**Visit note: rental firm, FPV quadcopters**

The customer hires camera quadcopters to film crews and training days. Most come back crashed, some daily. They fit their own electronics and want a bare frame kit for 6-inch (152.4 mm) propellers, 1,500 kits a year.

**It must take**
- Four motors, each lifting up to 18 N, on four M3 screws on a 16 mm circle.
- A 350 g battery on top, under two 20 mm straps.
- A 160 g action camera with the standard two-finger foot and M5 bolt.
- A board stack on 30.5 or 20 mm squares, M3, 20 mm high.
- A video unit 33.5 mm square and 15 mm high, on a 25.5 mm square.
- A 30 g flight camera, 19 or 20 mm wide, with M2 side screws 8 mm apart.
- A GPS module about 24 mm square, two antennas with 3 mm stems, an SMA socket and a 12.5 mm capacitor can.

**In use**
- The flight camera is set by hand anywhere from 15° to 40° up. The GPS must lie level at the matching nose-down attitudes.
- Motor shake must not show in the picture.
- A broken arm is changed in the field in five minutes with one hex key, leaving the boards in place. They want to carry as few kinds of spare as possible.
- Grass and twigs stay off the boards. It need not be waterproof. A USB-C plug must reach the flight controller without opening anything.
- Screws must stay tight under motor vibration.

**Limits**
- Without propellers, the frame fits a hire case 300 × 260 × 70 mm inside.
- 260 g at most for the bare frame.
- Works cost about €60 a kit, tooling apart.

Our maker is a small sheet-cutting, machining and moulding shop. Its printers can't run flexible plastics, and one fitter assembles with hand tools.

# The design

**What the hire trade does to a frame**

Flight loads are modest: 18 N up at each motor, 3.4 N of battery and 1.6 N of action camera. Crashes are the real duty, and nobody can put a number on them. So the parts that hit first must be either stout or quick to replace, and the electronics must stay put during a repair.

**Spacing the rotors round a body**

Propellers of 152.4 mm need motors at least that far apart. I set front and rear motors 165.3 mm apart, which leaves 12.9 mm between discs. Across the frame I use 206.5 mm, a diagonal of 264.5 mm. A square layout on the same diagonal has 187 mm sides. Its discs would reach within 17.3 mm of the centre line, and the nose is about 20 mm wide on each side there. A square of 206.5 mm clears the body but needs longer, heavier arms.

The wide layout puts the disc edges 27 mm from the centre line. The nearest piece of the body, a corner of the action camera's base, clears them by 5.7 mm in plan. Arms 5 mm shorter would leave only 1.5 mm there, which is tight for a bent blade.

**Arms that come off alone**

One plate with four arms is cheapest to cut, but one broken arm scraps it and strips the whole craft. I use four separate arms, each clamped between a 2.5 mm bottom plate and a 2 mm middle plate by two M3 cap screws from below. The root is forked round the stack screws, so with its own two screws out the arm slides away and the boards stay.

One pattern fits all four corners: two arms lie turned over, and each has a hole for either standoff position. Each root butts on a cross-shaped key with 0.05 mm of play. The key's spine runs 29 mm fore and aft and blocks an arm put in upside down. Two 3 mm dowels, pressed into 2.98 mm reamed holes, place the key and both plates.

The arm is 5 mm thick and 17.2 mm wide where it leaves the plates, 91 mm from the motor. Stress there is 18 × 91 / (17.2 × 5² / 6) = 23 MPa.

**Which sheet**

Arms, key and plates are T700 carbon-epoxy. Phenolic laminate breaks in bending at roughly 100 MPa, so thrust alone wouldn't break it, but it is soft. At about 7 GPa, and with the taper's mean width of 15.5 mm, the tip would rise 18 × 91³ / (3 × 7000 × 161) = 4.0 mm at full thrust, and a frame that flexible will upset the flight controller. Carbon-epoxy at 50 GPa gives 0.6 mm from the same outline. All five patterns are drilled and routed, which needs no dies at this volume, and their inside corners are rounded for the cutter.

**A nose that takes the hit**

Two milled 7075-T6 cheeks, 5.5 mm thick and 32 mm high, join the bottom and top plates round the flight camera. Plastic cheeks would be cheaper, but they would carry both the crash and the tapped threads. Below the edge bevel, the thickness leaves 1.25 mm of metal each side of an M3 thread. A milled lip under the nose guards the edge of the laminate.

**Holding the camera softly at any angle**

Screwing the camera straight to the cheeks passes motor shake into the picture. Hanging the whole cage on rubber weakens the bumper. I put a silicone spool in a 9 mm seat in each cheek, where it is both damper and friction bearing.

Two M2 screws come tight through 7 mm aluminium spacers, and a clamp plate then squeezes the spool on the cheek's 1.6 mm web. The outer lip is 2.7 mm thick. A 20 mm camera squeezes it by 0.3 mm (11 %) and a 19 mm camera by 0.8 mm (30 %), though the inner flange then loses its squeeze.

The camera's weight needs about 0.03 × 9.81 × 0.015 = 0.004 N m. I estimate 0.25 N m of grip a side, still to be tested. The rear spacer runs in a curved slot whose ends stop the tilt at 10° and 45°. From 15° to 40°, metal stays 0.5 mm from metal; at a stop the spacer touches and the isolation is lost.

**Keeping the GPS level**

The GPS holder hinges on a fork behind the body, from 12° to 45° tail down, which covers the 15° to 40° asked of the camera. The antenna mount stops it at the top and a bar on the fork at the bottom. Holder and module need about 0.012 × 9.81 × 0.013 = 0.0015 N m; the squeezed lugs should hold 0.05 N m, to be tested.

The antennas lean back and outward from the tail. Their axes pass the rear discs 7.9 mm clear in plan.

The action camera sits in three standard prongs with a captive M5 nut. With its centre 35 mm above the hinge it needs 0.16 × 9.81 × 0.035 = 0.055 N m; a tight bolt should hold about 1 N m.

**Soft parts without a printer for them**

The camera mount, capacitor cradle, fork, antenna mount and GPS holder should give in a crash, so they are TPU. The shop can't print it, so they are moulded with half a degree of draft. The antenna mount's four leaning bores form on loose pins laid in by hand. That costs labour on every shot but avoids angled slides. The battery pad and grips are die-cut from 1 mm adhesive-backed silicone.

**Covers, air and cables**

Two polycarbonate covers with 1.5 mm walls close the sides. Each has vents, a USB window and notches for the motor wires. Sleeves on the standoffs trap them between the plates, so they need no screws. The price is that the top plate must come off first.

Standoffs of 25 mm leave room for the 20 mm stack. The cover's tail passes over a video unit 16 mm high. The cradle's 11.8 mm bore grips the capacitor. The top plate has a window and a tail notch for leads, and the GPS lead leaves through a slot in its holder. Both straps pass between the top plate's waist and the covers.

**Bought parts and build order**

Standoffs, spacers, dowels, broaching nuts and screws are catalogue items. The M3 screws have dry nylon patches, because liquid threadlocker cracks polycarbonate.

Sixteen M3 × 8 cap screws with the same patch are to lie loose in the box, for the customer's motors; the parts list doesn't have them yet. Through the 5 mm arm they reach 3 mm into the motor. A motor with a shallower thread needs shorter ones, or they touch its windings.

The fitter sets key and middle plate on the bottom plate, then adds arms, standoffs, cheeks with their dampers, and the lip. The cradle, fork, GPS holder, antenna mount and covers drop on from above. The top plate closes the body, and the camera mount and pads go on last.

**Check against the visit note**

- Propellers: not yet met. There is 12.9 mm between discs and 5.7 mm beside the camera base, but a bent blade that strikes there could throw splinters or drop the craft on the crew. Before release for flight, tests with bent blades must show whether 5.7 mm is enough or the arms must grow further.
- 18 N per motor: met by the arm at 23 MPa, where the sheet specified bears about 600 MPa in bending; the plates and root joints are to be tested. An arm 8 mm longer, the most that the mass allows, would see 18 × 99 / (17.2 × 5² / 6) = 25 MPa and bend 18 × 99³ / (3 × 50000 × 161) = 0.7 mm. Stiffness decides the sheet: I don't release the frame for flight in phenolic laminate, whose arms would bend 4.0 mm where carbon-epoxy bends 0.6 mm. The cost of the carbon-epoxy sheet must still be looked at.
- Battery and action camera: both have seats; crash hold to be tested. The two 20 mm straps only just fit side by side in the top plate's 42 mm waist.
- Boards, video unit, capacitor, antennas and SMA: met in size by their standard patterns and seats, with 25 mm of height for the 20 mm stack, 16 mm for the 15 mm video unit, an 11.8 mm hoop that stretches over the 12.5 mm can, 2.6 mm sockets for the 3 mm stems and a 6.5 mm SMA hole. How long the soft seats keep their grip is to be tested.
- GPS module: met up to 24 mm square with corners cut back by 1.25 mm, where it has no play at the pocket's floor; sharp corners or a larger module have to stretch the soft walls, which must be tried with the customer's own.
- Flight camera: both widths fit; the grip on each is to be tested. The M2 screws enter it by only 1.8 mm, less than their diameter, because the damper is thick. That stays open: M2 × 12 screws would enter by 3.8 mm, but the customer must first say how deep the camera's threads are.
- Camera and GPS angles: met, 10° to 45° and 12° to 45° for the 15° to 40° asked.
- Picture free of shake: to be tested.
- Arm change: two root screws, one key, one kind of arm. The motor's own four screws must come out too, and with another head they would need a second key. So the kit is to include M3 × 8 cap screws for the motors, which take the arm screws' 2.5 mm key. The five minutes are to be timed.
- USB access: met for ports 9.5 to 16 mm above the deck.
- Grass and twigs: not met. The covers close the sides except at their vents, USB windows and motor-wire notches, and the nose, the tail and the windows in the plates stay open. Mesh must cover these openings wherever they lead to the boards, behind the flight camera and with slits for the USB plug and the leads; how well it keeps grass out and lets the boards cool is to be tested. The model has no mesh yet: the cut of each piece, and how it holds to the covers and plates, have to be worked out.
- Screws staying tight: to be tested. The M2 camera screws have no patch yet and must get one too.
- Case: met, 262 × 239 × 59 mm with the GPS holder at its longest, in 300 × 260 × 70 mm. Still longer arms would have 260 − 239 = 21 mm of width to spare.
- Mass: I budgeted 214 g, but the pieces add up to an estimated 243 g. Of that, 85.8 cm³ of carbon-epoxy at 1.56 g/cm³ makes 134 g and the rest 109 g. This is over my budget but under 260 g. The motor screws add about 16 × 0.8 = 13 g, which makes 256 g and leaves 4 g for the mesh and any further growth of the arms. Each millimetre on all four arms takes about 4 × 15.5 × 5 × 0.0016 = 0.5 g, so they can grow by less than 8 mm more; to be weighed.
- €60: not costed; material, bought parts, machining, moulding and fitting must be added up before release. One arm pattern, die-cut pads and catalogue hardware serve it; the carbon-epoxy sheet, the mesh and the motor screws work against it.

design.py (build123d, millimetres) builds the pieces and their assembly, and ends with product, the parts list, where each made piece names the folder of its shop programs. Its other words: bodies: what moves as one, the first standing still; joins: how the copies of a body hold; joints: a tree, each at 0 in the pose drawn; holds_by: the pair that keeps a setting, or hand, or load; stops: copies that meet at the end of a range; order: each copy with the way it comes from, and how far; show: about six seconds of the product at work; hosted: borne by the machine named in part_of; part_of: the larger machine; carries: the load of its use; yearly: how many are made in a year; spec: the ratings, loads, sizes and flows of such a product; tools: tool points with their payload. Part 1 of 2:

FILE: design.py
"""Frame kit of a 6-inch FPV quadcopter. +y is the nose; the origin lies under the middle of the four rotors."""
import math

from build123d import *


# ---- Rotor seats
WHEELBASE = 264.5
DIAGONAL_ANGLE = 38.69
MOTOR_X = WHEELBASE / 2 * math.cos(math.radians(DIAGONAL_ANGLE))
MOTOR_Y = WHEELBASE / 2 * math.sin(math.radians(DIAGONAL_ANGLE))
MOTOR_CIRCLE = 16  # standard 16 x 16 motor face: four M3 on a 16 mm circle
MOTOR_CLIP_D = 6.7

# ---- Levels
BOTTOM_T, ARM_T, MIDDLE_T, TOP_T = 2.5, 5, 2, 2
STANDOFF_D, STANDOFF_L = 5, 25
BOTTOM_Z = 3  # the frame stands on its arm screws' heads
ARM_Z = BOTTOM_Z + BOTTOM_T
MIDDLE_Z = ARM_Z + ARM_T
DECK_Z = MIDDLE_Z + MIDDLE_T
TOP_Z = DECK_Z + STANDOFF_L
ROOF_Z = TOP_Z + TOP_T

# ---- Holes and screws
M2_CLEAR, M3_CLEAR = 2.2, 3.2
M3, M3_CORE, M3_PITCH = 3, 2.5, 0.5
ROOT_HOLE = 3.1  # close holes for the screws and dowels that place the arms
FOOT_THREAD, TOP_THREAD, CORE_RUN, THREAD_LEAD_IN = 7.5, 6.5, 0.8, 0.2  # tapped holes in the cheeks
PRESS_NUT_HOLE = 4.2  # for a standard M3 broaching nut
HEAD_RECESS_D = 6.2
SUNK_HEAD_D, SUNK_HEAD_H, COUNTERSINK_D = 6, 1.7, 5.8  # DIN 7991 M3; the heads end 0.7 below the battery pad's face
SUNK_HEAD_PROUD = SUNK_HEAD_H - (COUNTERSINK_D - M3) / 2
SLEEVE_BORE, COVER_BORE, FORK_BORE = STANDOFF_D + 0.2, STANDOFF_D + 0.3, STANDOFF_D - 0.2  # the fork grips its standoffs
SLEEVE_SQUEEZE = 0.3  # the top plate presses the TPU rings down by this much
LEAD_IN = 0.3
TPU_DRAFT = 0.5
TPU_LEAN = math.tan(math.radians(TPU_DRAFT))
OUTER_R, INNER_R = 0.8, 1.5  # corners of routed outlines

# ---- Screw places, right side
FRONT_POST, REAR_POST, TAIL_POST = (20.2, 36.5), (20.2, -31), (11, -91.8)
ROOT_SCREW = (27, 20)
CHEEK_X, CHEEK_T = 13, 5.5
CAGE_X = CHEEK_X + CHEEK_T / 2
CAGE_TOP_Y = (70, 90)
CAGE_FOOT_Y = (CAGE_TOP_Y[0], 99.5)
STACK_LARGE, STACK_SMALL = 30.5, 20  # standard flight stack squares
VIDEO_Y = -63.7
VIDEO_MIDDLE, VIDEO_MIDDLE_D = 25.25, 2.5  # takes the standard 25 and 25.5 squares on M2
VIDEO_SLOT_RUN = 2.2  # the standard 30.5 square is slotted outward

# ---- Arm: x runs out along the arm from the motor axis. A third number in an outline is that corner's radius.
ARM_ANGLE = 35.8
PAD_HALF, PAD_NOTCH_HALF = 11.6, 10
PAD_EDGE = [(-16, 6.9, 10), (-10.6, PAD_HALF), (-3.8, PAD_HALF), (-2.6, PAD_NOTCH_HALF), (2.6, PAD_NOTCH_HALF), (3.8, PAD_HALF)]
PAD_POINT = [(15.7, PAD_HALF), (21.8, 6.3), (11.5, -PAD_HALF)]
PAD_SLOT, PAD_SLOT_W = ((9.3, -1.1), (12.6, 4.7)), 3.3
ROOT_HALF = 8.6
ROOT_EAR = [(-92, -ROOT_HALF, 4), (-95.3, -11.4, 4), (-100, -12)]
ROOT_NECK = (-89, ROOT_HALF)
ROOT_SEAT, ROOT_FLANK, KEY_PLAY = 3.2, 12, 0.05  # each root butts on two faces of the key
KEY_HALF = ROOT_SEAT - KEY_PLAY
KEY_SPINE = 29  # stands in the way of a front or rear arm that is put in upside down
DOWEL_D, DOWEL_L, DOWEL_Y, DOWEL_SEAT = 3, 10, 11, 2.98  # pressed into reamed holes of the key
DOWELS = [(0, DOWEL_Y), (0, -DOWEL_Y)]
ROOT_SLOT_W = 3.4  # open along the diagonal, round the stack screws of both squares
ROOT_SLOT = [(corner + ROOT_SLOT_W / math.sqrt(2), corner) for corner in (ROOT_SEAT, STACK_LARGE / 2)]
ROOT_OUTLINE = [(20, 12), (ROOT_FLANK, ROOT_SEAT), *ROOT_SLOT, *((y, x) for x, y in reversed(ROOT_SLOT)), (ROOT_SEAT, ROOT_FLANK),
                (11, 19), (16, 28), (16, 38), (18.5, 40.6), (23.5, 40.6)]  # in frame axes

# ---- Plates: right halves, nose to tail
PLATE_EAR = [(26.5, 38.5), (28, 35), (32.3, 19.5), (31.5, 17), (28, 13.7)]
PLATE_EARS = PLATE_EAR + [(x, -y) for x, y in reversed(PLATE_EAR)]
NOSE_EDGE = [(3.3, 104.2), (6.5, 102.6), (10, 102.6), (12.5, 104.2)]
BOTTOM_OUTLINE = [*NOSE_EDGE, (19.8, NOSE_EDGE[-1][1], 1.5), (22, 94), (19.5, 91), (15, 87), (15, 79), (19.5, 75), (19.5, 52, 12), (23, 42),
                  *PLATE_EAR, (19, 7), (19, -7), *PLATE_EARS[len(PLATE_EAR):], (23, -42), (16, -42), (9, -35.5)]  # behind the nose
BOTTOM_WINDOW = [(1.9, 66), (6.5, 66), (7.5, 60), (7.5, 52), (1.9, 48.8)]  # its outer side
CAGE_WINDOW = [(4, 89), (7, 86), (7, 77), (4, 74)]
WAIST_WINDOW = [(3.5, 15), (12.5, 25), (9, 31.5)]
HUB_WINDOW = [(3.5, 7), (7, 3.5), (7, -3.5), (3.5, -7)]
BAY_WINDOW = [(7, -36), (12, -40), (8, -47)]
MIDDLE_OUTLINE = [(9, 47), (13, 42), (23, 42), *PLATE_EARS, (21, -43), (20.5, -50), (16.5, -53), (16.5, -73), (20.5, -77), (20.2, -83.8),
                  (16.8, -85), (18.2, -88), (17.9, -98.5), (7.4, -103.2), (4.2, -92.5)]  # under the covers
VIDEO_WINDOW = [(4, 12), (4, 6), (9, 3), (9, -3), (4, -6), (4, -20)]
TOP_OUTLINE = [(7, 90.5), (11.5, 95.5), (19.6, 92.5), (19.9, 77), (19.4, 74.5), (20.3, 65.5), (21.4, 43.6), (24, 41.8), (25.7, 30.6), (16.8, 23.6),
               (16.8, -18.4), (25.7, -24.9), (24.2, -36), (18.6, -39.3), (17.9, -51), (16.8, -80.8), (16.9, -96.7), (7.7, -102), (4.8, -90.6)]
TOP_WINDOW = [(0, 65.2), (4.7, 62.3), (6.7, 41.5), (0, 37.6)]

# ---- Battery pad, and the two grips that stand alone ahead of it
PAD_T, SOFT_R = 1, 0.8
BATTERY_PAD = [(0, 37.3), (11.6, 43.2), (16, 41), (16.9, 33.5), (20.3, 31.8), (21.4, 27.4), (16.8, 23.6), (16.8, -18.4), (22, -22.2), (21.3, -25.7),
               (17.3, -27.4), (16.3, -31), (18.6, -35.5), (18.6, -39.3), (17.9, -51), (16.8, -80), (5.6, -89), (2.5, -86.4)]
FRONT_GRIP = [(8.4, 59.3), (14, 56.7), (16.7, 46.8), (9.8, 43.2)]

# ---- Camera cage. The cheek's side outline is (y, height over the bottom plate)
CHEEK_H = TOP_Z - ARM_Z
CHEEK_NOSE = [(104, 0), (108, 7.5), (108, 16.5), (106.5, 24.5), (102.5, 30.5)]
CHEEK_OUTLINE = [(66, 0), (75, 0), (78.5, 4.2, 5.5), (90, 5, 5.5), (95, 0), *CHEEK_NOSE, (95.5, CHEEK_H), (66, CHEEK_H),
                 (66, 25), (70.5, 19.5, 5.5), (70.5, 12.5, 5.5), (66, 7)]
CHEEK_WINDOW, CHEEK_WINDOW_R = [(73.5, 11.5), (76.5, 7), (81, 7), (81, 19), (85.5, 28.5), (77, 28.5), (73.5, 19.5)], 2.3
CHEEK_BEVEL, CHEEK_NOSE_BEVEL = 0.8, 1.5
CAMERA_Y = 94
CAMERA_Z = ARM_Z + 17  # a camera 23.3 high clears the bottom plate at full tilt
CAMERA_W = 20  # standard 20 mm camera; the dampers' lips give for a 19 mm one
CAMERA_TILT, CAMERA_LOW, CAMERA_HIGH = 25, 10, 45
CAMERA_SCREW_PITCH = 8
SEAT_D, SEAT_T = 9, 1.6  # the damper's seat, and the web of the cheek round it
CAMERA_FLOAT = 0.5  # between the stops, no metal that is screwed to the camera comes nearer to a cheek
SPACER_D, SPACER_L, SPACER_GRIP = 4, 7, 0.2  # the camera screws come tight on these
CLAMP_D, CLAMP_TAIL_W, CLAMP_T = 13, 4.8, 1.2  # an M2 x 10 screw then goes 1.8 into the camera
DAMPER_FLANGE_D, DAMPER_FLANGE_T = 16, CHEEK_X - CAMERA_W / 2
DAMPER_LUG_W, DAMPER_LIP_D = 7, 13
PIP_D, PIP_GRIP, PIPS = 2.2, 0.2, [(0, 4.2), (0, -4.2)]  # they keep the clamp plate on the damper while no camera is fitted
NECK_SQUEEZE, FLANGE_SQUEEZE, LIP_SQUEEZE = 0.4, 0.3, 0.3  # with the camera screws tight
LIP_OUTLINE = [(0, 108.5), (3.8, 107.6), (5.2, 105.3), (8.9, 104.3), (12.1, 107.4), (17, 106.8), (18.4, 103.6), (20.3, 101), (20.3, 95), (12, 95), (8, 98)]
LIP_BEVEL, LIP_PLAY, LIP_RECESS = 0.7, 0.1, 1.7

# ---- Action camera mount
MOUNT_OUTLINE = [(7, 91.7), (10.6, 96.2), (12.6, 96.2), (20.3, 93.1), (21.5, 76.7), (19.8, 74.7), (20.3, 65.6), (11.6, 63), (7.5, 65.6)]
MOUNT_T, MOUNT_BEVEL, MOUNT_RECESS, MOUNT_RECESS_D = 2.5, 0.7, 0.5, 6.7
COLLAR_D, COLLAR_RIM_D, COLLAR_RIM_T = 4.5, 6.5, 0.7  # as high as the mount is thick; the rim squeezes the TPU by 0.2
PRONG_Y, PRONG_H, PRONG_HEEL_Y, PRONGS_W = 82.8, 9.5, 67.5, 20.6
PRONG_R, PRONG_T, PRONG_GAP, PRONG_BORE = 7.5, 3.1, 3.3, 5.2  # standard three-prong action camera mount
PRONG_GAP_FLOOR = [(93, 0.8), (82, 0.8), (77.5, 2.6), (75, 5.7), (72, 3), (70.5, 3)]
PLINTH = 1.3
MOUNT_CORE, MOUNT_CORE_W = [(70, 0), (74.3, 5), (75.5, 5), (80, 0)], 15  # hollows the prongs' root from below
M5_FLATS, M5_NUT_T, NUT_POCKET, NUT_BARB = 8, 2.5, 3.2, 0.35

# ---- Side cover. Rows: y, outer x, x of the roof's edge, height over the deck, height of the bevel, slant of the row in plan
COVER_WALL, COVER_DRAFT, COVER_X, COVER_INNER_X = 1.5, 1, 28.6, 15
COVER_LAND, COVER_SEAM = STANDOFF_L + 1.2, 0.2  # the roof rises round the top plate's ears
COVER_ROWS = [(69, 21.4, 20, 17, 5, 0), (54, 23.7, 21.6, 22.5, 5, -0.9), (52.2, 25.1, 23, COVER_LAND, 6, -0.45), (31, 28.4, 26.9, COVER_LAND, 6, 0.8),
              (22.7, COVER_X, 26.2, 23, 3.5, 0.4), (-17.5, COVER_X, 26.2, 23, 3.5, -0.4), (-25.4, COVER_X, 26.9, COVER_LAND, 6, -0.8),
              (-39.7, COVER_X, 25.2, COVER_LAND, 6, 0), (-44.3, 25.8, 23.5, 21.5, 4, 0), (-73.5, 21.1, 19, 21, 4, 0), (-76.5, 19.6, 18.2, 21, 4, 0),
              (-80, 19, 17.8, 20.5, 3.5, 0)]
COVER_RIM = [(19.3, 72), (19.3, 43), (15.8, 40.5), (15.8, 32.5), (20.3, 28.5), (20.3, -23), (15.8, -27), (15.8, -35), (18.5, -37.5), (18.5, -44.5),
             (20, -45.3), (19.3, -52), (17.7, -60), (17.2, -83)]
COVER_SLEEVE_D, COVER_SLEEVE_L, COVER_RIB, COVER_END_RAKE = 8.2, 12, 1.2, 12
WIRE_NOTCH = [(12, -1), (16, 5.5), (33, 5.5), (37, -1)]  # the motor wires pass here
VIDEO_ROOM_H = 16  # the cover's tail passes over a video unit 38 square and this high, and over its rear screws
VIDEO_NOTCH = [(-69.5, -1), (-73.5, VIDEO_ROOM_H), (-85, VIDEO_ROOM_H), (-85, -1)]
USB_WINDOW = [(-8, 6), (8, 6), (11, 13), (8, 19.5), (-8, 19.5), (-11, 13)]  # a standard USB-C plug, 12.35 x 6.5, reaches ports 9.5 to 16 over the deck
VENT_W, VENT_ANGLE, VENT_PITCH = 2.4, 60, 6.5
FRONT_VENTS, FRONT_VENT_L = [(63, 11), (57.5, 13)], 14
REAR_VENT, REAR_VENT_L, REAR_VENTS = (-50, 9), 12, 3
COVER_EYE, COVER_EYE_L = (-39.5, 19), 9

# ---- Capacitor cradle; what lies outside the top plate's window
RING_D, RING_H = 8.2, STANDOFF_L - COVER_SLEEVE_L + SLEEVE_SQUEEZE
CRADLE_BAR_W, CRADLE_BAR_T = 5, 2
CRADLE_W, CRADLE_H, CRADLE_Y, CRADLE_STOP_T, CRADLE_STOP_H = 16.4, 11.5, (34, 49.4), 1.5, 4.5
CRADLE_BORE, CRADLE_HOOP_T, CRADLE_HOOP_L, CRADLE_MOUTH = 11.8, 1.5, 3.5, 0.6  # the hoop stretches over a standard 12.5 mm can
CRADLE_AXIS_Z = CRADLE_BAR_T + CRADLE_BORE / 2
CRADLE_GROOVE_W, CRADLE_GROOVE_Z = 1.6, 1.2

# ---- Tail: y runs from the tail standoffs
TAIL_SLEEVE = [(6.5, 3), (8.5, 4.3), (13.5, 4.3), (15.3, 2.5)]
TAIL_WEB_Y = -0.5
KNUCKLE_L, LUG_SQUEEZE = 20, 0.3  # the hinge screws squeeze each lug against the knuckle
FORK_H, FORK_WAIST, FORK_GAP, FORK_LUG_T = 8, 7, KNUCKLE_L - 2 * LUG_SQUEEZE, 2.7
STOP_BAR_REACH = 9  # along the GPS holder's floor, from the hinge
FORK_BENDS_Y = (-8, -20, -25, -30)
HINGE_Y, HINGE_Z = -34.7, FORK_H / 2
FORK_OUTLINE = [*TAIL_SLEEVE, (15.6, -8), (18.4, -26.8), (FORK_GAP / 2 + FORK_LUG_T, -30.4), (FORK_GAP / 2 + FORK_LUG_T, -46), (FORK_GAP / 2, -46),
                (FORK_GAP / 2, -28.2), (13, -26), (12, -18), (11, -8), (7, -4), (5, TAIL_WEB_Y)]
ANTENNA_H, ANTENNA_RING_D = STANDOFF_L - FORK_H + SLEEVE_SQUEEZE, 9.2
YOKE_Z = (5, 10)
YOKE_OUTLINE = [*TAIL_SLEEVE, (15.3, -5.5), (11, -10.5), (6, -12)]
YOKE_WINDOW = [(3.7, TAIL_WEB_Y), (5.3, -5), (3.3, -7), (0, -8.5)]
PLATFORM_OUTLINE = [(5, -10.5), (5, -15.4), (9.4, -21), (8, -34.4)]
PLATFORM_SLOPE, PLATFORM_T, PLATFORM_L, PLATFORM_BEVEL = 20, 3.5, 20, 0.8
PLATFORM_CREST = (-15.4, 16)
GUSSET_OUTLINE, GUSSET_DROP = [(8, -12.5), (11.5, -19), (9, -20.5)], 1.2
SMA_D, SMA_AT = 6.5, 14  # standard SMA bulkhead
LEAD_D, LEAD_AT = 4.2, 4.6
SOCKET_TOP, SOCKET_LEAN, SOCKET_TURN = (12.1, -16.4, 15.5), 35, 43
SOCKET_R, SOCKET_L, SLIT = 4.7, 11.5, 1
SOCKET_BORE, SOCKET_DEPTH, SOCKET_LEAD_D = 2.6, 9, 1.6  # grips a 3 mm antenna stem, which stops on the step to its lead's hole

# ---- GPS holder, about its hinge
GPS_W, GPS_H, GPS_WALL, GPS_CORNER = 27, 10, 1.5, 2
GPS_LIP, GPS_LIP_T, GPS_LIP_L = 2, 0.5, 16.5  # its thickness at the tip, from where the underside falls at 45 degrees
GPS_FLOOR, KNUCKLE_R, KNUCKLE_BORE, KNUCKLE_LEAD_IN = 4.2, FORK_H / 2, STANDOFF_D - 0.3, 0.8  # the bore grips the knurled hinge tube
GPS_SLOT_W, GPS_SLOT_H = 8, 3
GPS_TILT, GPS_HIGH, GPS_LOW = 15, 12, 45  # tail down


def both_sides(half):
    """A closed outline from its right half."""
    return [*half, *((-p[0], *p[1:]) for p in reversed(half) if p[0])]


def pair(x, y):
    return [(x, y), (-x, y)]


def four(x, y):
    return pair(x, y) + pair(x, -y)


def corners(points, convex, concave):
    """An outline anticlockwise, as (x, y, corner radius)."""
    if sum(a[0] * b[1] - b[0] * a[1] for a, b in zip(points, [*points[1:], points[0]])) < 0:
        points = points[::-1]
    out = []
    for a, b, c in zip([points[-1], *points], points, [*points[1:], points[0]]):
        turn = (b[0] - a[0]) * (c[1] - b[1]) - (b[1] - a[1]) * (c[0] - b[0])
        out.append((b[0], b[1], b[2] if len(b) > 2 else convex if turn > 0 else concave))
    return out


def outline(points, convex=0, concave=0):
    """The face inside an outline, with its corners rounded."""
    rows = corners(points, convex, concave)
    with BuildSketch() as face:
        Polygon(*[row[:2] for row in rows], align=None)
        for x, y, radius in rows:
            if radius:
                fillet(face.vertices().sort_by_distance((x, y, 0))[0], radius)
    return face.sketch


def routed(points):
    return outline(points, OUTER_R, INNER_R)


def window(points):
    return outline(points, INNER_R, OUTER_R)


def to_arm(x, y):
    """A place in the frame, in the axes of the front right arm."""
    place = Vector(x - MOTOR_X, y - MOTOR_Y).rotate(Axis.Z, -ARM_ANGLE)
    return place.X, place.Y


def screw_hole_edges(part):
    """Both rims of each hole for an M3 screw, a dowel or a press nut."""
    return [e for e in part.edges().filter_by(GeomType.CIRCLE) if e.is_closed and DOWEL_SEAT - 0.1 < 2 * e.radius < PRESS_NUT_HOLE + 0.1]


# ---- Carbon pieces
def make_arm():
    """One arm fits all four corners: it has a hole for the front standoff's screw and one for the rear's.
    With its two screws out, its forked root slides off the stack screws and the boards stay in place."""
    shape = [ROOT_NECK, *PAD_EDGE, *PAD_POINT, *((p[0], -p[1], *p[2:]) for p in reversed(PAD_EDGE)), *ROOT_EAR, *(to_arm(*p) for p in ROOT_OUTLINE)]
    root_holes = [ROOT_SCREW, FRONT_POST, (REAR_POST[0], -REAR_POST[1])]
    with BuildPart() as arm:
        with BuildSketch():
            add(routed(shape))
            Circle(MOTOR_CLIP_D / 2, mode=Mode.SUBTRACT)
            with PolarLocations(MOTOR_CIRCLE / 2, 4, start_angle=45):
                Circle(M3_CLEAR / 2, mode=Mode.SUBTRACT)
            SlotCenterPoint((Vector(PAD_SLOT[0]) + Vector(PAD_SLOT[1])) / 2, PAD_SLOT[1], PAD_SLOT_W, mode=Mode.SUBTRACT)
            with Locations(*[to_arm(*p) for p in root_holes]):
                Circle(ROOT_HOLE / 2, mode=Mode.SUBTRACT)
        extrude(amount=ARM_T)
        chamfer(screw_hole_edges(arm), LEAD_IN)
    return arm.part


def make_root_key():
    """Its two dowels place it, and both plates on it; the four arm roots slide in against its corners."""
    quarter = [(KEY_HALF, KEY_SPINE), (KEY_HALF, KEY_HALF), (ROOT_FLANK, KEY_HALF)]
    with BuildPart() as key:
        with BuildSketch():
            add(routed(both_sides(quarter + [(x, -y) for x, y in reversed(quarter)])))
            with Locations(*DOWELS):
                Circle(DOWEL_SEAT / 2, mode=Mode.SUBTRACT)
        extrude(amount=ARM_T)
        chamfer(screw_hole_edges(key), LEAD_IN)
    return key.part


def make_bottom_plate():
    with BuildPart() as plate:
        with BuildSketch():
            add(routed(both_sides(BOTTOM_OUTLINE)))
            for side in (1, -1):
                add(window([(side * x, y) for x, y in BOTTOM_WINDOW]), mode=Mode.SUBTRACT)
                add(window(both_sides([(x, side * y) for x, y in WAIST_WINDOW])), mode=Mode.SUBTRACT)
            for half in (CAGE_WINDOW, HUB_WINDOW):
                add(window(both_sides(half)), mode=Mode.SUBTRACT)
            with Locations(*four(*ROOT_SCREW), *pair(*FRONT_POST), *pair(*REAR_POST), *DOWELS):
                Circle(ROOT_HOLE / 2, mode=Mode.SUBTRACT)
            with Locations(*(p for y in CAGE_FOOT_Y for p in pair(CAGE_X, y))):
                Circle(M3_CLEAR / 2, mode=Mode.SUBTRACT)
            for square in (STACK_LARGE, STACK_SMALL):
                with GridLocations(square, square, 2, 2):
                    Circle(M3_CLEAR / 2, mode=Mode.SUBTRACT)
        extrude(amount=BOTTOM_T)
        chamfer(screw_hole_edges(plate), LEAD_IN)
    return plate.part


def make_middle_plate():
    with BuildPart() as plate:
        with BuildSketch():
            add(routed(both_sides(MIDDLE_OUTLINE)))
            for side in (1, -1):
                add(window(both_sides([(x, side * y) for x, y in WAIST_WINDOW])), mode=Mode.SUBTRACT)
            for half in (HUB_WINDOW, BAY_WINDOW):
                add(window(both_sides(half)), mode=Mode.SUBTRACT)
            with Locations(*four(*ROOT_SCREW), *four(STACK_LARGE / 2, STACK_LARGE / 2)):
                Circle(PRESS_NUT_HOLE / 2, mode=Mode.SUBTRACT)
            with Locations(*pair(*FRONT_POST), *pair(*REAR_POST), *DOWELS):
                Circle(ROOT_HOLE / 2, mode=Mode.SUBTRACT)
            with Locations(*pair(*TAIL_POST), *four(STACK_SMALL / 2, STACK_SMALL / 2)):
                Circle(M3_CLEAR / 2, mode=Mode.SUBTRACT)
            with Locations((0, VIDEO_Y)):
                add(window(both_sides(VIDEO_WINDOW)), mode=Mode.SUBTRACT)
                with GridLocations(STACK_SMALL, STACK_SMALL, 2, 2):
                    Circle(M2_CLEAR / 2, mode=Mode.SUBTRACT)
                with GridLocations(VIDEO_MIDDLE, VIDEO_MIDDLE, 2, 2):
                    Circle(VIDEO_MIDDLE_D / 2, mode=Mode.SUBTRACT)
                with PolarLocations(STACK_LARGE / math.sqrt(2) + VIDEO_SLOT_RUN / 2, 4, start_angle=45):
                    SlotCenterToCenter(VIDEO_SLOT_RUN, M3_CLEAR, mode=Mode.SUBTRACT)
        extrude(amount=MIDDLE_T)
        chamfer(screw_hole_edges(plate), LEAD_IN)
    return plate.part


def make_top_plate():
    with BuildPart() as plate:
        with BuildSketch():
            add(routed(both_sides(TOP_OUTLINE)))
            add(window(both_sides(TOP_WINDOW)), mode=Mode.SUBTRACT)
            with Locations(*(p for y in CAGE_TOP_Y for p in pair(CAGE_X, y))):
                Circle(M3_CLEAR / 2, mode=Mode.SUBTRACT)
        extrude(amount=TOP_T)
        chamfer(screw_hole_edges(plate), LEAD_IN)
        with Locations(*[(*p, TOP_T) for post in (FRONT_POST, REAR_POST, TAIL_POST) for p in pair(*post)]):
            CounterSinkHole(M3_CLEAR / 2, COUNTERSINK_D / 2, counter_sink_angle=90)
    return plate.part


# ---- Aluminium pieces
def tilt_slot(width, short=0):
    """The track of the rear camera screw about the front one, less an angle at each end."""
    with BuildSketch() as slot:
        with BuildLine(mode=Mode.PRIVATE) as track:
            CenterArc((0, 0), CAMERA_SCREW_PITCH, 180 + CAMERA_LOW + short, CAMERA_HIGH - CAMERA_LOW - 2 * short)
        SlotArc(track.edge(), width)
    return slot.sketch


def stop_slot():
    """The rear spacer floats in it, and meets its ends at the lowest and the highest tilt."""
    return tilt_slot(SPACER_D + 2 * CAMERA_FLOAT, math.degrees(CAMERA_FLOAT / CAMERA_SCREW_PITCH))


def clamp_recess():
    """The room in which the clamp plate swings."""
    width = CLAMP_TAIL_W + 2 * CAMERA_FLOAT
    with BuildSketch() as recess:
        Circle(CLAMP_D / 2 + CAMERA_FLOAT)
        add(tilt_slot(width))
        for tilt in (CAMERA_LOW, CAMERA_HIGH):
            Rectangle(CAMERA_SCREW_PITCH, width, rotation=180 + tilt, align=(Align.MIN, Align.CENTER))
    return recess.sketch


def make_right_cheek():
    """Lies on its inner face: x is the frame's y, and y the height over the bottom plate."""
    pivot = (CAMERA_Y, CAMERA_Z - ARM_Z)
    with BuildPart() as cheek:
        extrude(outline(CHEEK_OUTLINE), amount=CHEEK_T)
        chamfer(cheek.edges().group_by(Axis.Z)[-1], CHEEK_BEVEL)
        chamfer([e for e in cheek.edges().group_by(Axis.Z)[0] if e.center().X > CHEEK_NOSE[0][0]], CHEEK_NOSE_BEVEL)
        extrude(outline(CHEEK_WINDOW, CHEEK_WINDOW_R, CHEEK_WINDOW_R), amount=CHEEK_T, mode=Mode.SUBTRACT)
        extrude(Pos(*pivot, SEAT_T) * clamp_recess(), amount=CHEEK_T, mode=Mode.SUBTRACT)
        extrude(Pos(*pivot) * stop_slot(), amount=CHEEK_T, mode=Mode.SUBTRACT)
        with Locations(Plane(pivot, z_dir=(0, 0, -1))):
            CounterSinkHole(SEAT_D / 2, SEAT_D / 2 + LEAD_IN, counter_sink_angle=90)
        for places, height, way, depth in ((CAGE_TOP_Y, CHEEK_H, 1, TOP_THREAD), (CAGE_FOOT_Y, 0, -1, FOOT_THREAD)):
            with Locations(*[Plane((y, height, CHEEK_T / 2), z_dir=(0, way, 0)) for y in places]):
                Hole(M3_CORE / 2, depth + CORE_RUN)
                CounterSinkHole(M3 / 2, M3 / 2 + THREAD_LEAD_IN, depth, counter_sink_angle=90)
    return cheek.part


def make_left_cheek():
    with BuildPart() as cheek:
        add(make_right_cheek())
        mirror(about=Plane.YZ, mode=Mode.REPLACE)
    return cheek.part


def make_clamp_plate():
    """Two screws draw it down on their spacers, and so squeeze the damper against both faces of the cheek."""
    with BuildPart() as plate:
        with BuildSketch():
            Circle(CLAMP_D / 2)
            SlotCenterPoint((-CAMERA_SCREW_PITCH / 2, 0), (0, 0), CLAMP_TAIL_W)
            with Locations((0, 0), (-CAMERA_SCREW_PITCH, 0)):
                Circle(M2_CLEAR / 2, mode=Mode.SUBTRACT)
            with Locations(*PIPS):
                Circle((PIP_D - PIP_GRIP) / 2, mode=Mode.SUBTRACT)
        extrude(amount=CLAMP_T)
    return plate.part


def lip_seat():
    """The room for the bottom plate's nose."""
    front = [(x, y + LIP_PLAY) for x, y in NOSE_EDGE]
    return outline(both_sides([*front, (30, front[-1][1]), (30, 85)]), INNER_R + LIP_PLAY, INNER_R)


def make_front_lip():
    """A skid under the nose, whose rim guards the carbon's edge."""
    with BuildPart() as lip:
        extrude(outline(both_sides(LIP_OUTLINE), 1, 2), amount=ARM_Z)
        chamfer(lip.edges().group_by(Axis.Z)[-1], LIP_BEVEL)
        extrude(Plane.XY.offset(BOTTOM_Z) * lip_seat(), amount=BOTTOM_T, mode=Mode.SUBTRACT)
        with Locations(*[Plane(p, z_dir=(0, 0, -1)) for p in pair(CAGE_X, CAGE_FOOT_Y[1])]):
            CounterBoreHole(M3_CLEAR / 2, HEAD_RECESS_D / 2, LIP_RECESS)
        chamfer([e for e in screw_hole_edges(lip) if e.center().Z < BOTTOM_Z - LEAD_IN], LEAD_IN)
    return lip.part


# ---- Side covers
def cover_body(wall=0):
    """The cover's outer body; with a wall, the room inside it."""
    lean = math.tan(math.radians(COVER_DRAFT))
    tops = [min(row[3], STANDOFF_L) if wall else row[3] for row in COVER_ROWS]  # inside, the roof stays under the top plate
    slopes = [math.atan2(tops[k] - tops[k + 1], a[0] - b[0]) for k, (a, b) in enumerate(zip(COVER_ROWS, COVER_ROWS[1:]))]
    sections = []
    for k, (y, x, edge, top, bevel, slant) in enumerate(COVER_ROWS):
        before, after = slopes[max(k - 1, 0)], slopes[min(k, len(slopes) - 1)]
        mitre, middle = wall / math.cos((before - after) / 2), (before + after) / 2
        y += wall * (1 if k == 0 else -1) if k in (0, len(slopes)) else mitre * math.sin(middle)
        shoulder = top - bevel - wall / 3
        top = tops[k] - mitre * math.cos(middle)
        points = [(COVER_INNER_X - 2 * wall, -wall), (x - wall + lean * wall, -wall), (x - wall - lean * shoulder, shoulder),
                  (edge - 0.7 * wall, top), (COVER_INNER_X - wall / 2, top)]
        sections.append(Wire.make_polygon([(u, y + slant * min(u - points[2][0], 0), z) for u, z in points]))
    return Solid.make_loft(sections, ruled=True)


def cover_plan():
    """All that lies outside the cover's inner rim, between its raked ends and clear of the top plate."""
    front, back, rake = COVER_ROWS[0][0], COVER_ROWS[-1][0], math.tan(math.radians(COVER_END_RAKE))
    low, high = -1, COVER_LAND + 1
    side = [(back + 0.1, low), (front - 0.1, low), (front - rake * high, high), (back + rake * (high - VIDEO_ROOM_H), high), (back + 0.1, VIDEO_ROOM_H - 1)]
    with BuildPart() as plan:
        extrude(Plane.XY.offset(low) * outline([*COVER_RIM, (35, COVER_RIM[-1][1]), (35, COVER_RIM[0][1])]), amount=high - low)
        extrude(Plane.YZ * outline(side), amount=40, mode=Mode.INTERSECT)
        with BuildSketch(Plane.XY.offset(STANDOFF_L)):
            add(routed(both_sides(TOP_OUTLINE)))
            offset(amount=COVER_SEAM)
        extrude(amount=high, mode=Mode.SUBTRACT)
    return plan.part


def cover_sleeves():
    """Two sleeves that hang from the roof, each tied to the wall by a rib."""
    with BuildPart() as sleeves:
        with BuildSketch(Plane.XY.offset(STANDOFF_L - COVER_WALL / 2)):
            with Locations(FRONT_POST, REAR_POST):
                Circle(COVER_SLEEVE_D / 2)
        extrude(amount=COVER_WALL / 2 - COVER_SLEEVE_L, taper=COVER_DRAFT)
        for x, y in (FRONT_POST, REAR_POST):
            with BuildSketch(Plane.XY.offset(STANDOFF_L - COVER_WALL / 2)):
                with Locations((x, y)):
                    Rectangle(COVER_X - x, COVER_RIB, align=(Align.MIN, Align.CENTER))
            rib = extrude(amount=-COVER_SLEEVE_L / 2, taper=COVER_DRAFT, mode=Mode.PRIVATE)
            add(rib & cover_body(COVER_WALL / 3))
    return sleeves.part


def cover_bores():
    with BuildPart() as bores:
        with Locations(*[(*p, STANDOFF_L) for p in (FRONT_POST, REAR_POST)]):
            Cone(COVER_BORE / 2 + 0.15, COVER_BORE / 2, COVER_SLEEVE_L, align=(Align.CENTER, Align.CENTER, Align.MAX))
    return bores.part


def cover_notches():
    with BuildPart() as notches:
        for notch in (WIRE_NOTCH, [(-y, z) for y, z in WIRE_NOTCH], VIDEO_NOTCH):
            extrude(Plane.YZ.offset(COVER_INNER_X + 1) * outline(notch, 1), amount=COVER_X)
    return notches.part


def cover_windows(reach=COVER_X):
    """The USB window, the vents and the eye for an antenna tie."""
    with BuildPart() as windows:
        with BuildSketch(Plane.YZ.offset(COVER_INNER_X + 1)):
            add(outline(USB_WINDOW, 1))
            with Locations(*FRONT_VENTS):
                SlotOverall(FRONT_VENT_L, VENT_W, rotation=180 - VENT_ANGLE)
            with Locations(*[(REAR_VENT[0] - k * VENT_PITCH, REAR_VENT[1]) for k in range(REAR_VENTS)]):
                SlotOverall(REAR_VENT_L, VENT_W, rotation=VENT_ANGLE)
            with Locations(COVER_EYE):
                SlotOverall(COVER_EYE_L, VENT_W, rotation=VENT_ANGLE)
        extrude(amount=reach)
    return windows.part


def make_right_cover():
    with BuildPart() as cover:
        add(cover_body())
        add(cover_body(COVER_WALL), mode=Mode.SUBTRACT)
        add(cover_plan(), mode=Mode.INTERSECT)
        add(cover_sleeves())
        add(cover_bores(), mode=Mode.SUBTRACT)
        add(cover_notches(), mode=Mode.SUBTRACT)
        add(cover_windows(), mode=Mode.SUBTRACT)
    return cover.part


def make_left_cover():
    with BuildPart() as cover:
        add(make_right_cover())
        mirror(about=Plane.YZ, mode=Mode.REPLACE)
    return cover.part


# ---- TPU pieces: the shop's printers take no TPU, so they are moulded
def prong_bore(reach=PRONGS_W):
    """The hinge bolt's bore, and the pocket in which its nut snaps behind a barb."""
    with BuildPart() as bore:
        with BuildSketch(Plane.YZ.offset(-PRONGS_W / 2 - 1)):
            with Locations((PRONG_Y, MOUNT_T + PRONG_H)):
                Circle(PRONG_BORE / 2)
        extrude(amount=PRONGS_W)
        with BuildSketch(Plane.YZ.offset(PRONGS_W / 2 - NUT_POCKET)):
            with Locations((PRONG_Y, MOUNT_T + PRONG_H)):
                RegularPolygon(M5_FLATS / 2, 6, major_radius=False)
        extrude(amount=M5_NUT_T)
        for depth, flats in ((NUT_POCKET - M5_NUT_T, M5_FLATS - 2 * NUT_BARB), (0, M5_FLATS)):
            with BuildSketch(Plane.YZ.offset(PRONGS_W / 2 - depth)):
                with Locations((PRONG_Y, MOUNT_T + PRONG_H)):
                    RegularPolygon(flats / 2, 6, major_radius=False)
        loft()
        extrude(bore.faces().sort_by(Axis.X)[-1], amount=reach)
    return bore.part


def prong_band(width, lean):
    """A band across the prongs that has this width at the hinge, with draft on both sides."""
    with BuildPart() as band:
        section = both_sides([(width / 2 - lean * (z - PRONG_H), MOUNT_T + z) for z in (0, PRONG_H + 2 * PRONG_R)])
        extrude(Plane.XZ.offset(-PRONG_Y) * outline(section), amount=PRONGS_W, both=True)
    return band.part


def mount_core():
    with BuildPart() as core:
        extrude(Plane.YZ * outline(MOUNT_CORE), amount=MOUNT_CORE_W, both=True)
        extrude(outline(both_sides([(MOUNT_CORE_W / 2, y) for y in (PRONG_HEEL_Y, PRONG_Y)])), amount=PRONG_H, taper=2 * TPU_DRAFT, mode=Mode.INTERSECT)
    return core.part


def make_camera_mount():
    run, front = PRONG_Y - PRONG_HEEL_Y, PRONG_Y + PRONG_R
    back_slope = math.atan2(PRONG_H, run) + math.asin(PRONG_R / math.hypot(PRONG_H, run))
    foot = front + TPU_LEAN * PRONG_H
    prong = [(PRONG_HEEL_Y, 0), (foot, 0), (front - TPU_LEAN * (PRONG_R + PRONG_H), (front - PRONG_HEEL_Y) * math.tan(back_slope), PRONG_R)]
    gap = [*PRONG_GAP_FLOOR, *((PRONG_GAP_FLOOR[k][0], PRONG_H + 2 * PRONG_R) for k in (-1, 0))]
    with BuildPart() as mount:
        extrude(outline(both_sides(MOUNT_OUTLINE)), amount=MOUNT_T)
        chamfer(mount.edges().group_by(Axis.Z)[-1], MOUNT_BEVEL)
        prongs = extrude(Plane.YZ * Pos(0, MOUNT_T) * outline(prong), amount=PRONGS_W, both=True, mode=Mode.PRIVATE)
        add(prongs & prong_band(PRONGS_W, TPU_LEAN))
        with BuildSketch(Plane.XY.offset(MOUNT_T)):
            add(outline(both_sides([(PRONGS_W / 2 + PLINTH, y) for y in (PRONG_HEEL_Y - PLINTH / 2, foot)])))
        extrude(amount=PLINTH, taper=45)
        gaps = extrude(Plane.YZ * Pos(0, MOUNT_T) * outline(gap), amount=PRONGS_W, both=True, mode=Mode.PRIVATE)
        with Locations(*pair((PRONG_T + PRONG_GAP) / 2, 0)):
            add(gaps & prong_band(PRONG_GAP, -TPU_LEAN), mode=Mode.SUBTRACT)
        with Locations(*[(*p, MOUNT_T) for y in CAGE_TOP_Y for p in pair(CAGE_X, y)]):
            CounterBoreHole(COLLAR_D / 2, MOUNT_RECESS_D / 2, MOUNT_RECESS)
        add([prong_bore(), mount_core()], mode=Mode.SUBTRACT)
    return mount.part


def cradle_bore(reach=1):
    """The capacitor's seat, with a mouth at the rear and a groove along its floor."""
    length, radius = CRADLE_Y[1] - CRADLE_STOP_T - CRADLE_Y[0], CRADLE_BORE / 2
    profile = [(0, -reach), (radius + CRADLE_MOUTH, -reach), (radius + CRADLE_MOUTH, 0), (radius, CRADLE_MOUTH), (radius - TPU_LEAN * length, length), (0, length)]
    with BuildPart() as bore:
        with BuildSketch(Plane((0, CRADLE_Y[0], CRADLE_AXIS_Z))):
            add(outline(profile))
        revolve(axis=Axis((0, 0, CRADLE_AXIS_Z), (0, 1, 0)))
        with Locations((0, CRADLE_Y[0] + length, CRADLE_GROOVE_Z)):
            Box(CRADLE_GROOVE_W, length + reach, radius, align=(Align.CENTER, Align.MAX, Align.MIN))
    return bore.part


def make_capacitor_cradle():
    """The can is pushed in from the rear, through a hoop, up to a stop.
    The rings sit on the front standoffs and press the covers' sleeves up against the top plate."""
    with BuildPart() as cradle:
        with BuildSketch():
            with Locations((0, FRONT_POST[1])):
                Rectangle(2 * FRONT_POST[0], CRADLE_BAR_W)
        extrude(amount=CRADLE_BAR_T)
        with BuildSketch():
            with Locations(*pair(*FRONT_POST)):
                Circle(RING_D / 2)
        extrude(amount=RING_H, taper=TPU_DRAFT)
        with BuildSketch():
            with Locations((0, CRADLE_Y[0])):
                Rectangle(CRADLE_W, CRADLE_Y[1] - CRADLE_Y[0], align=(Align.CENTER, Align.MIN))
        extrude(amount=CRADLE_H, taper=TPU_DRAFT)
        with BuildSketch(Plane.XZ.offset(-CRADLE_Y[0] - LEAD_IN)):
            with Locations((0, CRADLE_AXIS_Z)):
                Circle(CRADLE_BORE / 2 + CRADLE_HOOP_T)
        extrude(amount=LEAD_IN - CRADLE_HOOP_L)
        add(cradle_bore(), mode=Mode.SUBTRACT)
        with Locations((0, CRADLE_Y[1] - CRADLE_STOP_T, CRADLE_STOP_H)):
            Box(CRADLE_W, CRADLE_STOP_T, CRADLE_H, align=(Align.CENTER, Align.MIN, Align.MIN), mode=Mode.SUBTRACT)
        with Locations(*pair(*FRONT_POST)):
            Hole(SLEEVE_BORE / 2)
        chamfer([e for e in cradle.edges().group_by(Axis.Z)[0].filter_by(GeomType.CIRCLE) if e.radius < RING_D / 2 - 1], LEAD_IN)
    return cradle.part


def on_stop(along, up):
    """A place (y, z) on the fork, from the hinge: back along the GPS holder's floor at its lowest tilt, and square to it."""
    place = Vector(-along, up).rotate(Axis.Z, GPS_LOW)
    return HINGE_Y + place.X, HINGE_Z + place.Y


def make_tail_fork():
    """A bar joins the lugs behind the knuckle; the GPS holder's floor lies flat on it at its lowest tilt."""
    low = math.radians(GPS_LOW)
    crest = on_stop((GPS_FLOOR * math.cos(low) - HINGE_Z) / math.sin(low), GPS_FLOOR)
    end, ridge, nest = on_stop(STOP_BAR_REACH, GPS_FLOOR), on_stop(GPS_FLOOR, GPS_FLOOR), on_stop(GPS_FLOOR, 0)
    front = TAIL_SLEEVE[1][1] + 1
    side = [(front, 0), (front, FORK_H), *zip(FORK_BENDS_Y, (FORK_H, FORK_WAIST, FORK_WAIST, FORK_H)), (*crest, HINGE_Z), end, (end[0], 0)]
    with BuildPart() as fork:
        extrude(outline(both_sides(FORK_OUTLINE), 1, 1), amount=FORK_H)
        draft([face for face in fork.faces() if abs(face.normal_at().Z) < 0.5], Plane.XY, TPU_DRAFT)
        extrude(Plane.YZ * outline(side), amount=KNUCKLE_L, both=True, mode=Mode.INTERSECT)
        extrude(Plane.YZ * outline([(end[0], 0), end, ridge, nest, (nest[0], 0)]), amount=(FORK_GAP + FORK_LUG_T) / 2, both=True)
        with Locations(*[Plane(p, z_dir=(0, 0, -1)) for p in pair(TAIL_POST[0], 0)]):
            CounterSinkHole(FORK_BORE / 2, STANDOFF_D / 2 + LEAD_IN, counter_sink_angle=90)
        with Locations(Plane((0, HINGE_Y, HINGE_Z), z_dir=(1, 0, 0))):
            Hole(M3_CLEAR / 2)
    return fork.part


def socket_plane(side):
    """The mouth of an antenna socket, which leans back and outward; its x points down the slit."""
    lean, turn = math.radians(SOCKET_LEAN), math.radians(SOCKET_TURN)
    out = Vector(side * math.sin(turn), -math.cos(turn), 0)
    return Plane((side * SOCKET_TOP[0], *SOCKET_TOP[1:]), x_dir=-out * math.cos(lean) + Vector(0, 0, math.sin(lean)),
                 z_dir=out * math.sin(lean) + Vector(0, 0, math.cos(lean)))


def platform_plane():
    """The top of the sloping platform, from its crest."""
    return Plane((0, *PLATFORM_CREST)).rotated((PLATFORM_SLOPE, 0, 0))


def antenna_blank():
    """The antenna mount without its leaning bores."""
    slope = platform_plane()
    plate = [slope.from_local_coords((0, -s, -t)) for s, t in ((0, 0), (PLATFORM_L, 0), (PLATFORM_L, PLATFORM_T), (2.5, PLATFORM_T))]
    side = [(PLATFORM_OUTLINE[0][1], YOKE_Z[0]), (PLATFORM_OUTLINE[0][1], YOKE_Z[1]), *((p.Y, p.Z) for p in plate), (YOKE_OUTLINE[-1][1], YOKE_Z[0])]
    with BuildPart() as mount:
        extrude(outline(both_sides(PLATFORM_OUTLINE)), amount=STANDOFF_L)
        profile = extrude(Plane.YZ * outline(side), amount=KNUCKLE_L, both=True, mode=Mode.INTERSECT)
        holder = Location((0, HINGE_Y, HINGE_Z - FORK_H), (GPS_HIGH, 0, 0))
        with Locations(holder * Location((0, KNUCKLE_R, GPS_FLOOR), (-TPU_DRAFT, 0, 0))):  # its end is the GPS holder's upper stop
            Box(GPS_W, GPS_W, GPS_W, align=(Align.CENTER, Align.MAX, Align.MIN), mode=Mode.SUBTRACT)
        top = mount.faces().filter_by(slope).sort_by(Axis.Z)[-1]
        chamfer([e for e in top.edges() if abs(e.center().X) > PLATFORM_OUTLINE[-1][0]], PLATFORM_BEVEL)
        gusset = extrude(outline(both_sides(GUSSET_OUTLINE)), amount=STANDOFF_L, mode=Mode.PRIVATE) & profile
        add(split(gusset, slope.offset(-GUSSET_DROP), keep=Keep.BOTTOM, mode=Mode.PRIVATE))
        with BuildSketch(Plane.XY.offset(YOKE_Z[0])):
            add(outline(both_sides(YOKE_OUTLINE)))
            add(outline(both_sides(YOKE_WINDOW)), mode=Mode.SUBTRACT)
        extrude(amount=YOKE_Z[1] - YOKE_Z[0])
        with BuildSketch():
            with Locations(*pair(TAIL_POST[0], 0)):
                Circle(ANTENNA_RING_D / 2)
        extrude(amount=ANTENNA_H, taper=TPU_DRAFT)
        for hand in (1, -1):
            with BuildSketch(socket_plane(hand)):
                RegularPolygon(SOCKET_R, 6, rotation=30)
            extrude(amount=-SOCKET_L)
        for hand in (1, -1):  # slits, through which the antennas' leads are pushed in
            with BuildSketch(socket_plane(hand).offset(1)):
                Rectangle(SOCKET_R + 2, SLIT, align=(Align.MIN, Align.CENTER))
            extrude(amount=-SOCKET_L - 6, mode=Mode.SUBTRACT)
        with BuildSketch(slope.offset(1)):
            with Locations((0, -LEAD_AT)):
                Rectangle(SLIT, LEAD_AT + 6, align=(Align.CENTER, Align.MIN))
        extrude(amount=-ANTENNA_H, mode=Mode.SUBTRACT)
        with Locations(*[Plane(p, z_dir=(0, 0, -1)) for p in pair(TAIL_POST[0], 0)]):
            CounterSinkHole(SLEEVE_BORE / 2, SLEEVE_BORE / 2 + LEAD_IN, counter_sink_angle=90)
    return mount.part


def antenna_bores():
    """The leaning bores. A socket has a mouth, the seat of the antenna's stem, and a hole for its lead; the platform takes an SMA bulkhead and a lead."""
    bottom = -SOCKET_L - 3
    socket = [(SOCKET_BORE / 2 + LEAD_IN, 0), (SOCKET_BORE / 2, -2 * LEAD_IN), (SOCKET_BORE / 2, -SOCKET_DEPTH), (SOCKET_LEAD_D / 2, -SOCKET_DEPTH),
              (SOCKET_LEAD_D / 2, bottom)]
    holes = [(socket_plane(side).location, socket) for side in (1, -1)]
    holes += [(platform_plane().location * Pos(0, -at), [(d / 2, 0), (d / 2, -PLATFORM_T - 1)]) for at, d in ((SMA_AT, SMA_D), (LEAD_AT, LEAD_D))]
    bores = []
    for mouth, wall in holes:
        with BuildPart() as bore:
            revolve(Plane.XZ * outline([(0, 0), *wall, (0, wall[-1][1])]), axis=Axis.Z)
        bores.append(mouth * bore.part)
    return bores


def make_antenna_mount():
    with BuildPart() as mount:
        add(antenna_blank())
        add(antenna_bores(), mode=Mode.SUBTRACT)
    return mount.part


def gps_pocket():
    with BuildPart() as pocket:
        with BuildSketch(Plane.XY.offset(GPS_FLOOR + GPS_WALL)) as room:
            with Locations((0, KNUCKLE_R - GPS_W / 2)):
                Rectangle(GPS_W - 2 * GPS_WALL, GPS_W - 2 * GPS_WALL)
            chamfer(room.vertices(), GPS_CORNER - GPS_WALL / 2)
        extrude(amount=GPS_H, taper=-TPU_DRAFT)
    return pocket.part

def make_gps_holder():
    """The module snaps in under four ramped lips. The box widens toward its rim, so that it leaves the cavity before the lips strip off the core."""
    middle, tip, rim = KNUCKLE_R - GPS_W / 2, GPS_W / 2 - GPS_WALL - GPS_LIP, GPS_FLOOR + GPS_H
    depth = GPS_LIP + GPS_WALL / 2
    lip_plan = [(tip + depth, GPS_LIP_L / 2), (tip + GPS_LIP, GPS_LIP_L / 2), (tip, GPS_LIP_L / 2 - GPS_LIP)]
    lip_section = [(tip, rim), (tip, rim - GPS_LIP_T), (tip + depth, rim - GPS_LIP_T - depth), (tip + depth, rim)]
    with BuildPart() as lip:
        extrude(outline([*lip_plan, *((x, -y) for x, y in reversed(lip_plan))]), amount=rim)
        extrude(Plane.XZ * outline(lip_section), amount=GPS_LIP_L, both=True, mode=Mode.INTERSECT)
    with BuildPart() as holder:
        with BuildSketch(Plane.YZ):
            Circle(KNUCKLE_R)
            Rectangle(2 * KNUCKLE_R, GPS_FLOOR, align=(Align.CENTER, Align.MIN))
        extrude(amount=KNUCKLE_L / 2, both=True)
        ends = [(KNUCKLE_L / 2 - KNUCKLE_LEAD_IN, -KNUCKLE_R), (KNUCKLE_L / 2, KNUCKLE_LEAD_IN - KNUCKLE_R), (KNUCKLE_L / 2, GPS_FLOOR)]
        extrude(Plane.XZ * outline(both_sides(ends)), amount=GPS_W, both=True, mode=Mode.INTERSECT)
        with Locations(Plane.YZ.offset(KNUCKLE_L / 2)):
            CounterSinkHole(KNUCKLE_BORE / 2, KNUCKLE_BORE / 2 + LEAD_IN, KNUCKLE_L + 1, counter_sink_angle=90)
        with BuildSketch(Plane.XY.offset(GPS_FLOOR)) as box:
            with Locations((0, middle)):
                Rectangle(GPS_W, GPS_W)
            chamfer(box.vertices(), GPS_CORNER)
        extrude(amount=GPS_H, taper=-TPU_DRAFT)
        add(gps_pocket(), mode=Mode.SUBTRACT)
        with Locations((0, middle)), PolarLocations(0, 4):
            add(lip.part)
        add(gps_lead_slot(), mode=Mode.SUBTRACT)
    return holder.part


def gps_lead_slot(reach=1):
    """The module's lead leaves through the front wall, under the antenna platform."""
    with BuildPart() as slot:
        with Locations((0, KNUCKLE_R - GPS_WALL, GPS_FLOOR + GPS_WALL)):
            Box(GPS_SLOT_W, GPS_WALL + reach, GPS_SLOT_H, align=(Align.CENTER, Align.MIN, Align.MIN))
    return slot.part


# ---- Silicone pieces
def make_damper():
    """A spool that turns with the camera, whose side bears on z = 0. Flange, neck and lip are drawn unsqueezed, into the cheek that they press."""
    flange, lip = DAMPER_FLANGE_T + FLANGE_SQUEEZE, DAMPER_FLANGE_T + SEAT_T - LIP_SQUEEZE
    with BuildPart() as damper:
        with BuildSketch():
            Circle(DAMPER_FLANGE_D / 2)
            SlotCenterPoint((-CAMERA_SCREW_PITCH / 2, 0), (0, 0), DAMPER_LUG_W)
        extrude(amount=flange)
        with BuildSketch(Plane.XY.offset(flange)):
            Circle((SEAT_D + NECK_SQUEEZE) / 2)
        extrude(amount=lip - flange)
        with BuildSketch(Plane.XY.offset(lip)):
            Circle(DAMPER_LIP_D / 2)
        extrude(amount=SPACER_L - lip)
        chamfer(damper.edges().group_by(Axis.Z)[-1], 2 * LEAD_IN)
        with BuildSketch(Plane.XY.offset(SPACER_L)):
            with Locations(*PIPS):
                Circle(PIP_D / 2)
        extrude(amount=CLAMP_T)
        chamfer(damper.edges().group_by(Axis.Z)[-1], LEAD_IN)
        with Locations((0, 0), (-CAMERA_SCREW_PITCH, 0)):
            Hole((SPACER_D - SPACER_GRIP) / 2)
    return damper.part


def make_battery_pad():
    with BuildPart() as pad:
        extrude(outline(both_sides(BATTERY_PAD), SOFT_R, SOFT_R), amount=PAD_T)
    return pad.part


def make_front_grip():
    with BuildPart() as grip:
        extrude(outline(FRONT_GRIP, SOFT_R, SOFT_R), amount=PAD_T)
    return grip.part


def make_left_front_grip():
    """The other hand, so that its adhesive lies on the plate too."""
    with BuildPart() as grip:
        add(make_front_grip())
        mirror(about=Plane.YZ, mode=Mode.REPLACE)
    return grip.part


# ---- Standard parts
def make_button_screw(length):
    """ISO 7380 M3."""
    with BuildPart() as screw:
        with BuildSketch(Plane.XZ):
            with BuildLine():
                Polyline((1.3, 1.65), (0, 1.65), (0, -length), (1.15, -length), (M3 / 2, 0.35 - length), (M3 / 2, 0), (2.85, 0), (2.85, 0.25))
                RadiusArc((1.3, 1.65), (2.85, 0.25), 3)
            make_face()
        revolve(axis=Axis.Z)
        with BuildSketch(Plane.XY.offset(1.65)):
            RegularPolygon(1, 6, major_radius=False)
        extrude(amount=-1.1, mode=Mode.SUBTRACT)
    return screw.part


def make_sunk_screw(length):
    """DIN 7991 M3; the head's face is on z = 0."""
    rim = SUNK_HEAD_H - (SUNK_HEAD_D - M3) / 2
    profile = [(0, 0), (0, -length), (1.15, -length), (M3 / 2, 0.35 - length), (M3 / 2, -SUNK_HEAD_H), (SUNK_HEAD_D / 2, -rim), (SUNK_HEAD_D / 2, 0)]
    with BuildPart() as screw:
        revolve(Plane.XZ * outline(profile), axis=Axis.Z)
        with BuildSketch():
            RegularPolygon(1, 6, major_radius=False)
        extrude(amount=-1.2, mode=Mode.SUBTRACT)
    return screw.part


def make_cap_screw(d, length):
    """ISO 4762 M2 or M3."""
    head, key = {2: (3.8, 1.5), 3: (5.5, 2.5)}[d]
    with BuildPart() as screw:
        Cylinder(head / 2, d, align=(Align.CENTER, Align.CENTER, Align.MIN))
        Cylinder(d / 2, length, align=(Align.CENTER, Align.CENTER, Align.MAX))
        chamfer(screw.edges().group_by(Axis.Z)[0] + screw.edges().group_by(Axis.Z)[-1], d / 10)
        with BuildSketch(Plane.XY.offset(d)):
            RegularPolygon(key / 2, 6, major_radius=False)
        extrude(amount=-0.55 * d, mode=Mode.SUBTRACT)
    return screw.part


def make_press_nut():
    """Broaching nut for laminates. Its knurl, 4.7 over the crests, cuts its own splines in the hole; it is drawn as a tight round."""
    with BuildPart() as nut:
        Cylinder(2.78, 1.5, align=(Align.CENTER, Align.CENTER, Align.MIN))
        Cylinder(PRESS_NUT_HOLE / 2 + 0.04, 1.5, align=(Align.CENTER, Align.CENTER, Align.MAX))
        chamfer(nut.edges().group_by(Axis.Z)[0], 0.2)
        Hole(M3 / 2)
    return nut.part


def make_spacer(diameter, bore, length):
    """A round aluminium spacer, plain or threaded right through."""
    with BuildPart() as spacer:
        Cylinder(diameter / 2, length, align=(Align.CENTER, Align.CENTER, Align.MIN))
        Hole(bore / 2)
        chamfer(spacer.edges().filter_by(GeomType.CIRCLE), diameter / 25)
    return spacer.part


def make_collar():
    """A headed compression limiter: the screw clamps the top plate to the cheek through it, and its rim holds the TPU."""
    with BuildPart() as collar:
        Cylinder(COLLAR_D / 2, MOUNT_T, align=(Align.CENTER, Align.CENTER, Align.MIN))
        with Locations((0, 0, MOUNT_T)):
            Cylinder(COLLAR_RIM_D / 2, COLLAR_RIM_T, align=(Align.CENTER, Align.CENTER, Align.MAX))
        Hole(M3_CLEAR / 2)
    return collar.part


def make_dowel():
    """ISO 2338."""
    with BuildPart() as dowel:
        Cylinder(DOWEL_D / 2, DOWEL_L, align=(Align.CENTER, Align.CENTER, Align.MIN))
        chamfer(dowel.edges().filter_by(GeomType.CIRCLE), LEAD_IN)
    return dowel.part


def make_hinge_nut():
    """ISO 4035 M5."""
    with BuildPart() as nut:
        with BuildSketch():
            RegularPolygon(M5_FLATS / 2, 6, major_radius=False)
            Circle(2.5, mode=Mode.SUBTRACT)
        extrude(amount=M5_NUT_T)
    return nut.part


# ---- Places
GPS_HINGE = (0, TAIL_POST[1] + HINGE_Y, DECK_Z + HINGE_Z)
POSTS = [*pair(*FRONT_POST), *pair(*REAR_POST), *pair(*TAIL_POST)]
MOUNT_SCREWS = [p for y in CAGE_TOP_Y for p in pair(CAGE_X, y)]
CORNERS = [(right, front) for front in (1, -1) for right in (1, -1)]


def from_above(places, z):
    return [Location((*p, z)) for p in places]


def from_below(places, z):
    return [Location((*p, z), (180, 0, 0)) for p in places]


def arm_place(right, front):
    """Two of the four arms lie turned over."""
    turn = math.radians(ARM_ANGLE)
    return Plane((right * MOTOR_X, front * MOTOR_Y, ARM_Z if right == front else MIDDLE_Z),
                 x_dir=(right * math.cos(turn), front * math.sin(turn), 0), z_dir=(0, 0, right * front)).location


def damper_place(side):
    tilt = math.radians(CAMERA_TILT)
    return Plane((side * CAMERA_W / 2, CAMERA_Y, CAMERA_Z), x_dir=(0, math.cos(tilt), math.sin(tilt)), z_dir=(side, 0, 0)).location


def camera_screw_places(z):
    return [damper_place(side) * Location((x, 0, z)) for side in (1, -1) for x in (0, -CAMERA_SCREW_PITCH)]


def across(side, x, y, z):
    """Facing outward on that side."""
    return Plane((side * x, y, z), x_dir=(0, side, 0), z_dir=(side, 0, 0)).location


if __name__ == "__main__":
    arm, damper, clamp_plate = make_arm(), make_damper(), make_clamp_plate()
    press_nut, dowel, collar = make_press_nut(), make_dowel(), make_collar()
    standoff, camera_spacer = make_spacer(STANDOFF_D, M3, STANDOFF_L), make_spacer(SPACER_D, M2_CLEAR, SPACER_L)
    short_screw, long_screw, top_screw = make_button_screw(8), make_button_screw(10), make_sunk_screw(8)
    arm_screw, post_screw, camera_screw = make_cap_screw(3, 12), make_cap_screw(3, 16), make_cap_screw(2, 10)
    assembly = Compound(children=[
        Location((0, 0, BOTTOM_Z)) * make_bottom_plate(),  # Bottom plate-1
        Location((0, 0, ARM_Z)) * make_root_key(),  # Root key-1
        *[place * dowel for place in from_above(DOWELS, DECK_Z - DOWEL_L)],  # Dowel
        *[arm_place(*corner) * arm for corner in CORNERS],  # Arm
        Location((0, 0, MIDDLE_Z)) * make_middle_plate(),  # Middle plate-1
        *[place * press_nut for place in from_above(four(*ROOT_SCREW) + four(STACK_LARGE / 2, STACK_LARGE / 2), DECK_Z)],  # Press nut
        *[place * arm_screw for place in from_below(four(*ROOT_SCREW), BOTTOM_Z)],  # Arm screw
        *[place * standoff for place in from_above(POSTS, DECK_Z)],  # Standoff
        *[place * post_screw for place in from_below(POSTS[:4], BOTTOM_Z)],  # Post screw
        *[place * short_screw for place in from_below(POSTS[4:], MIDDLE_Z)],  # Short screw
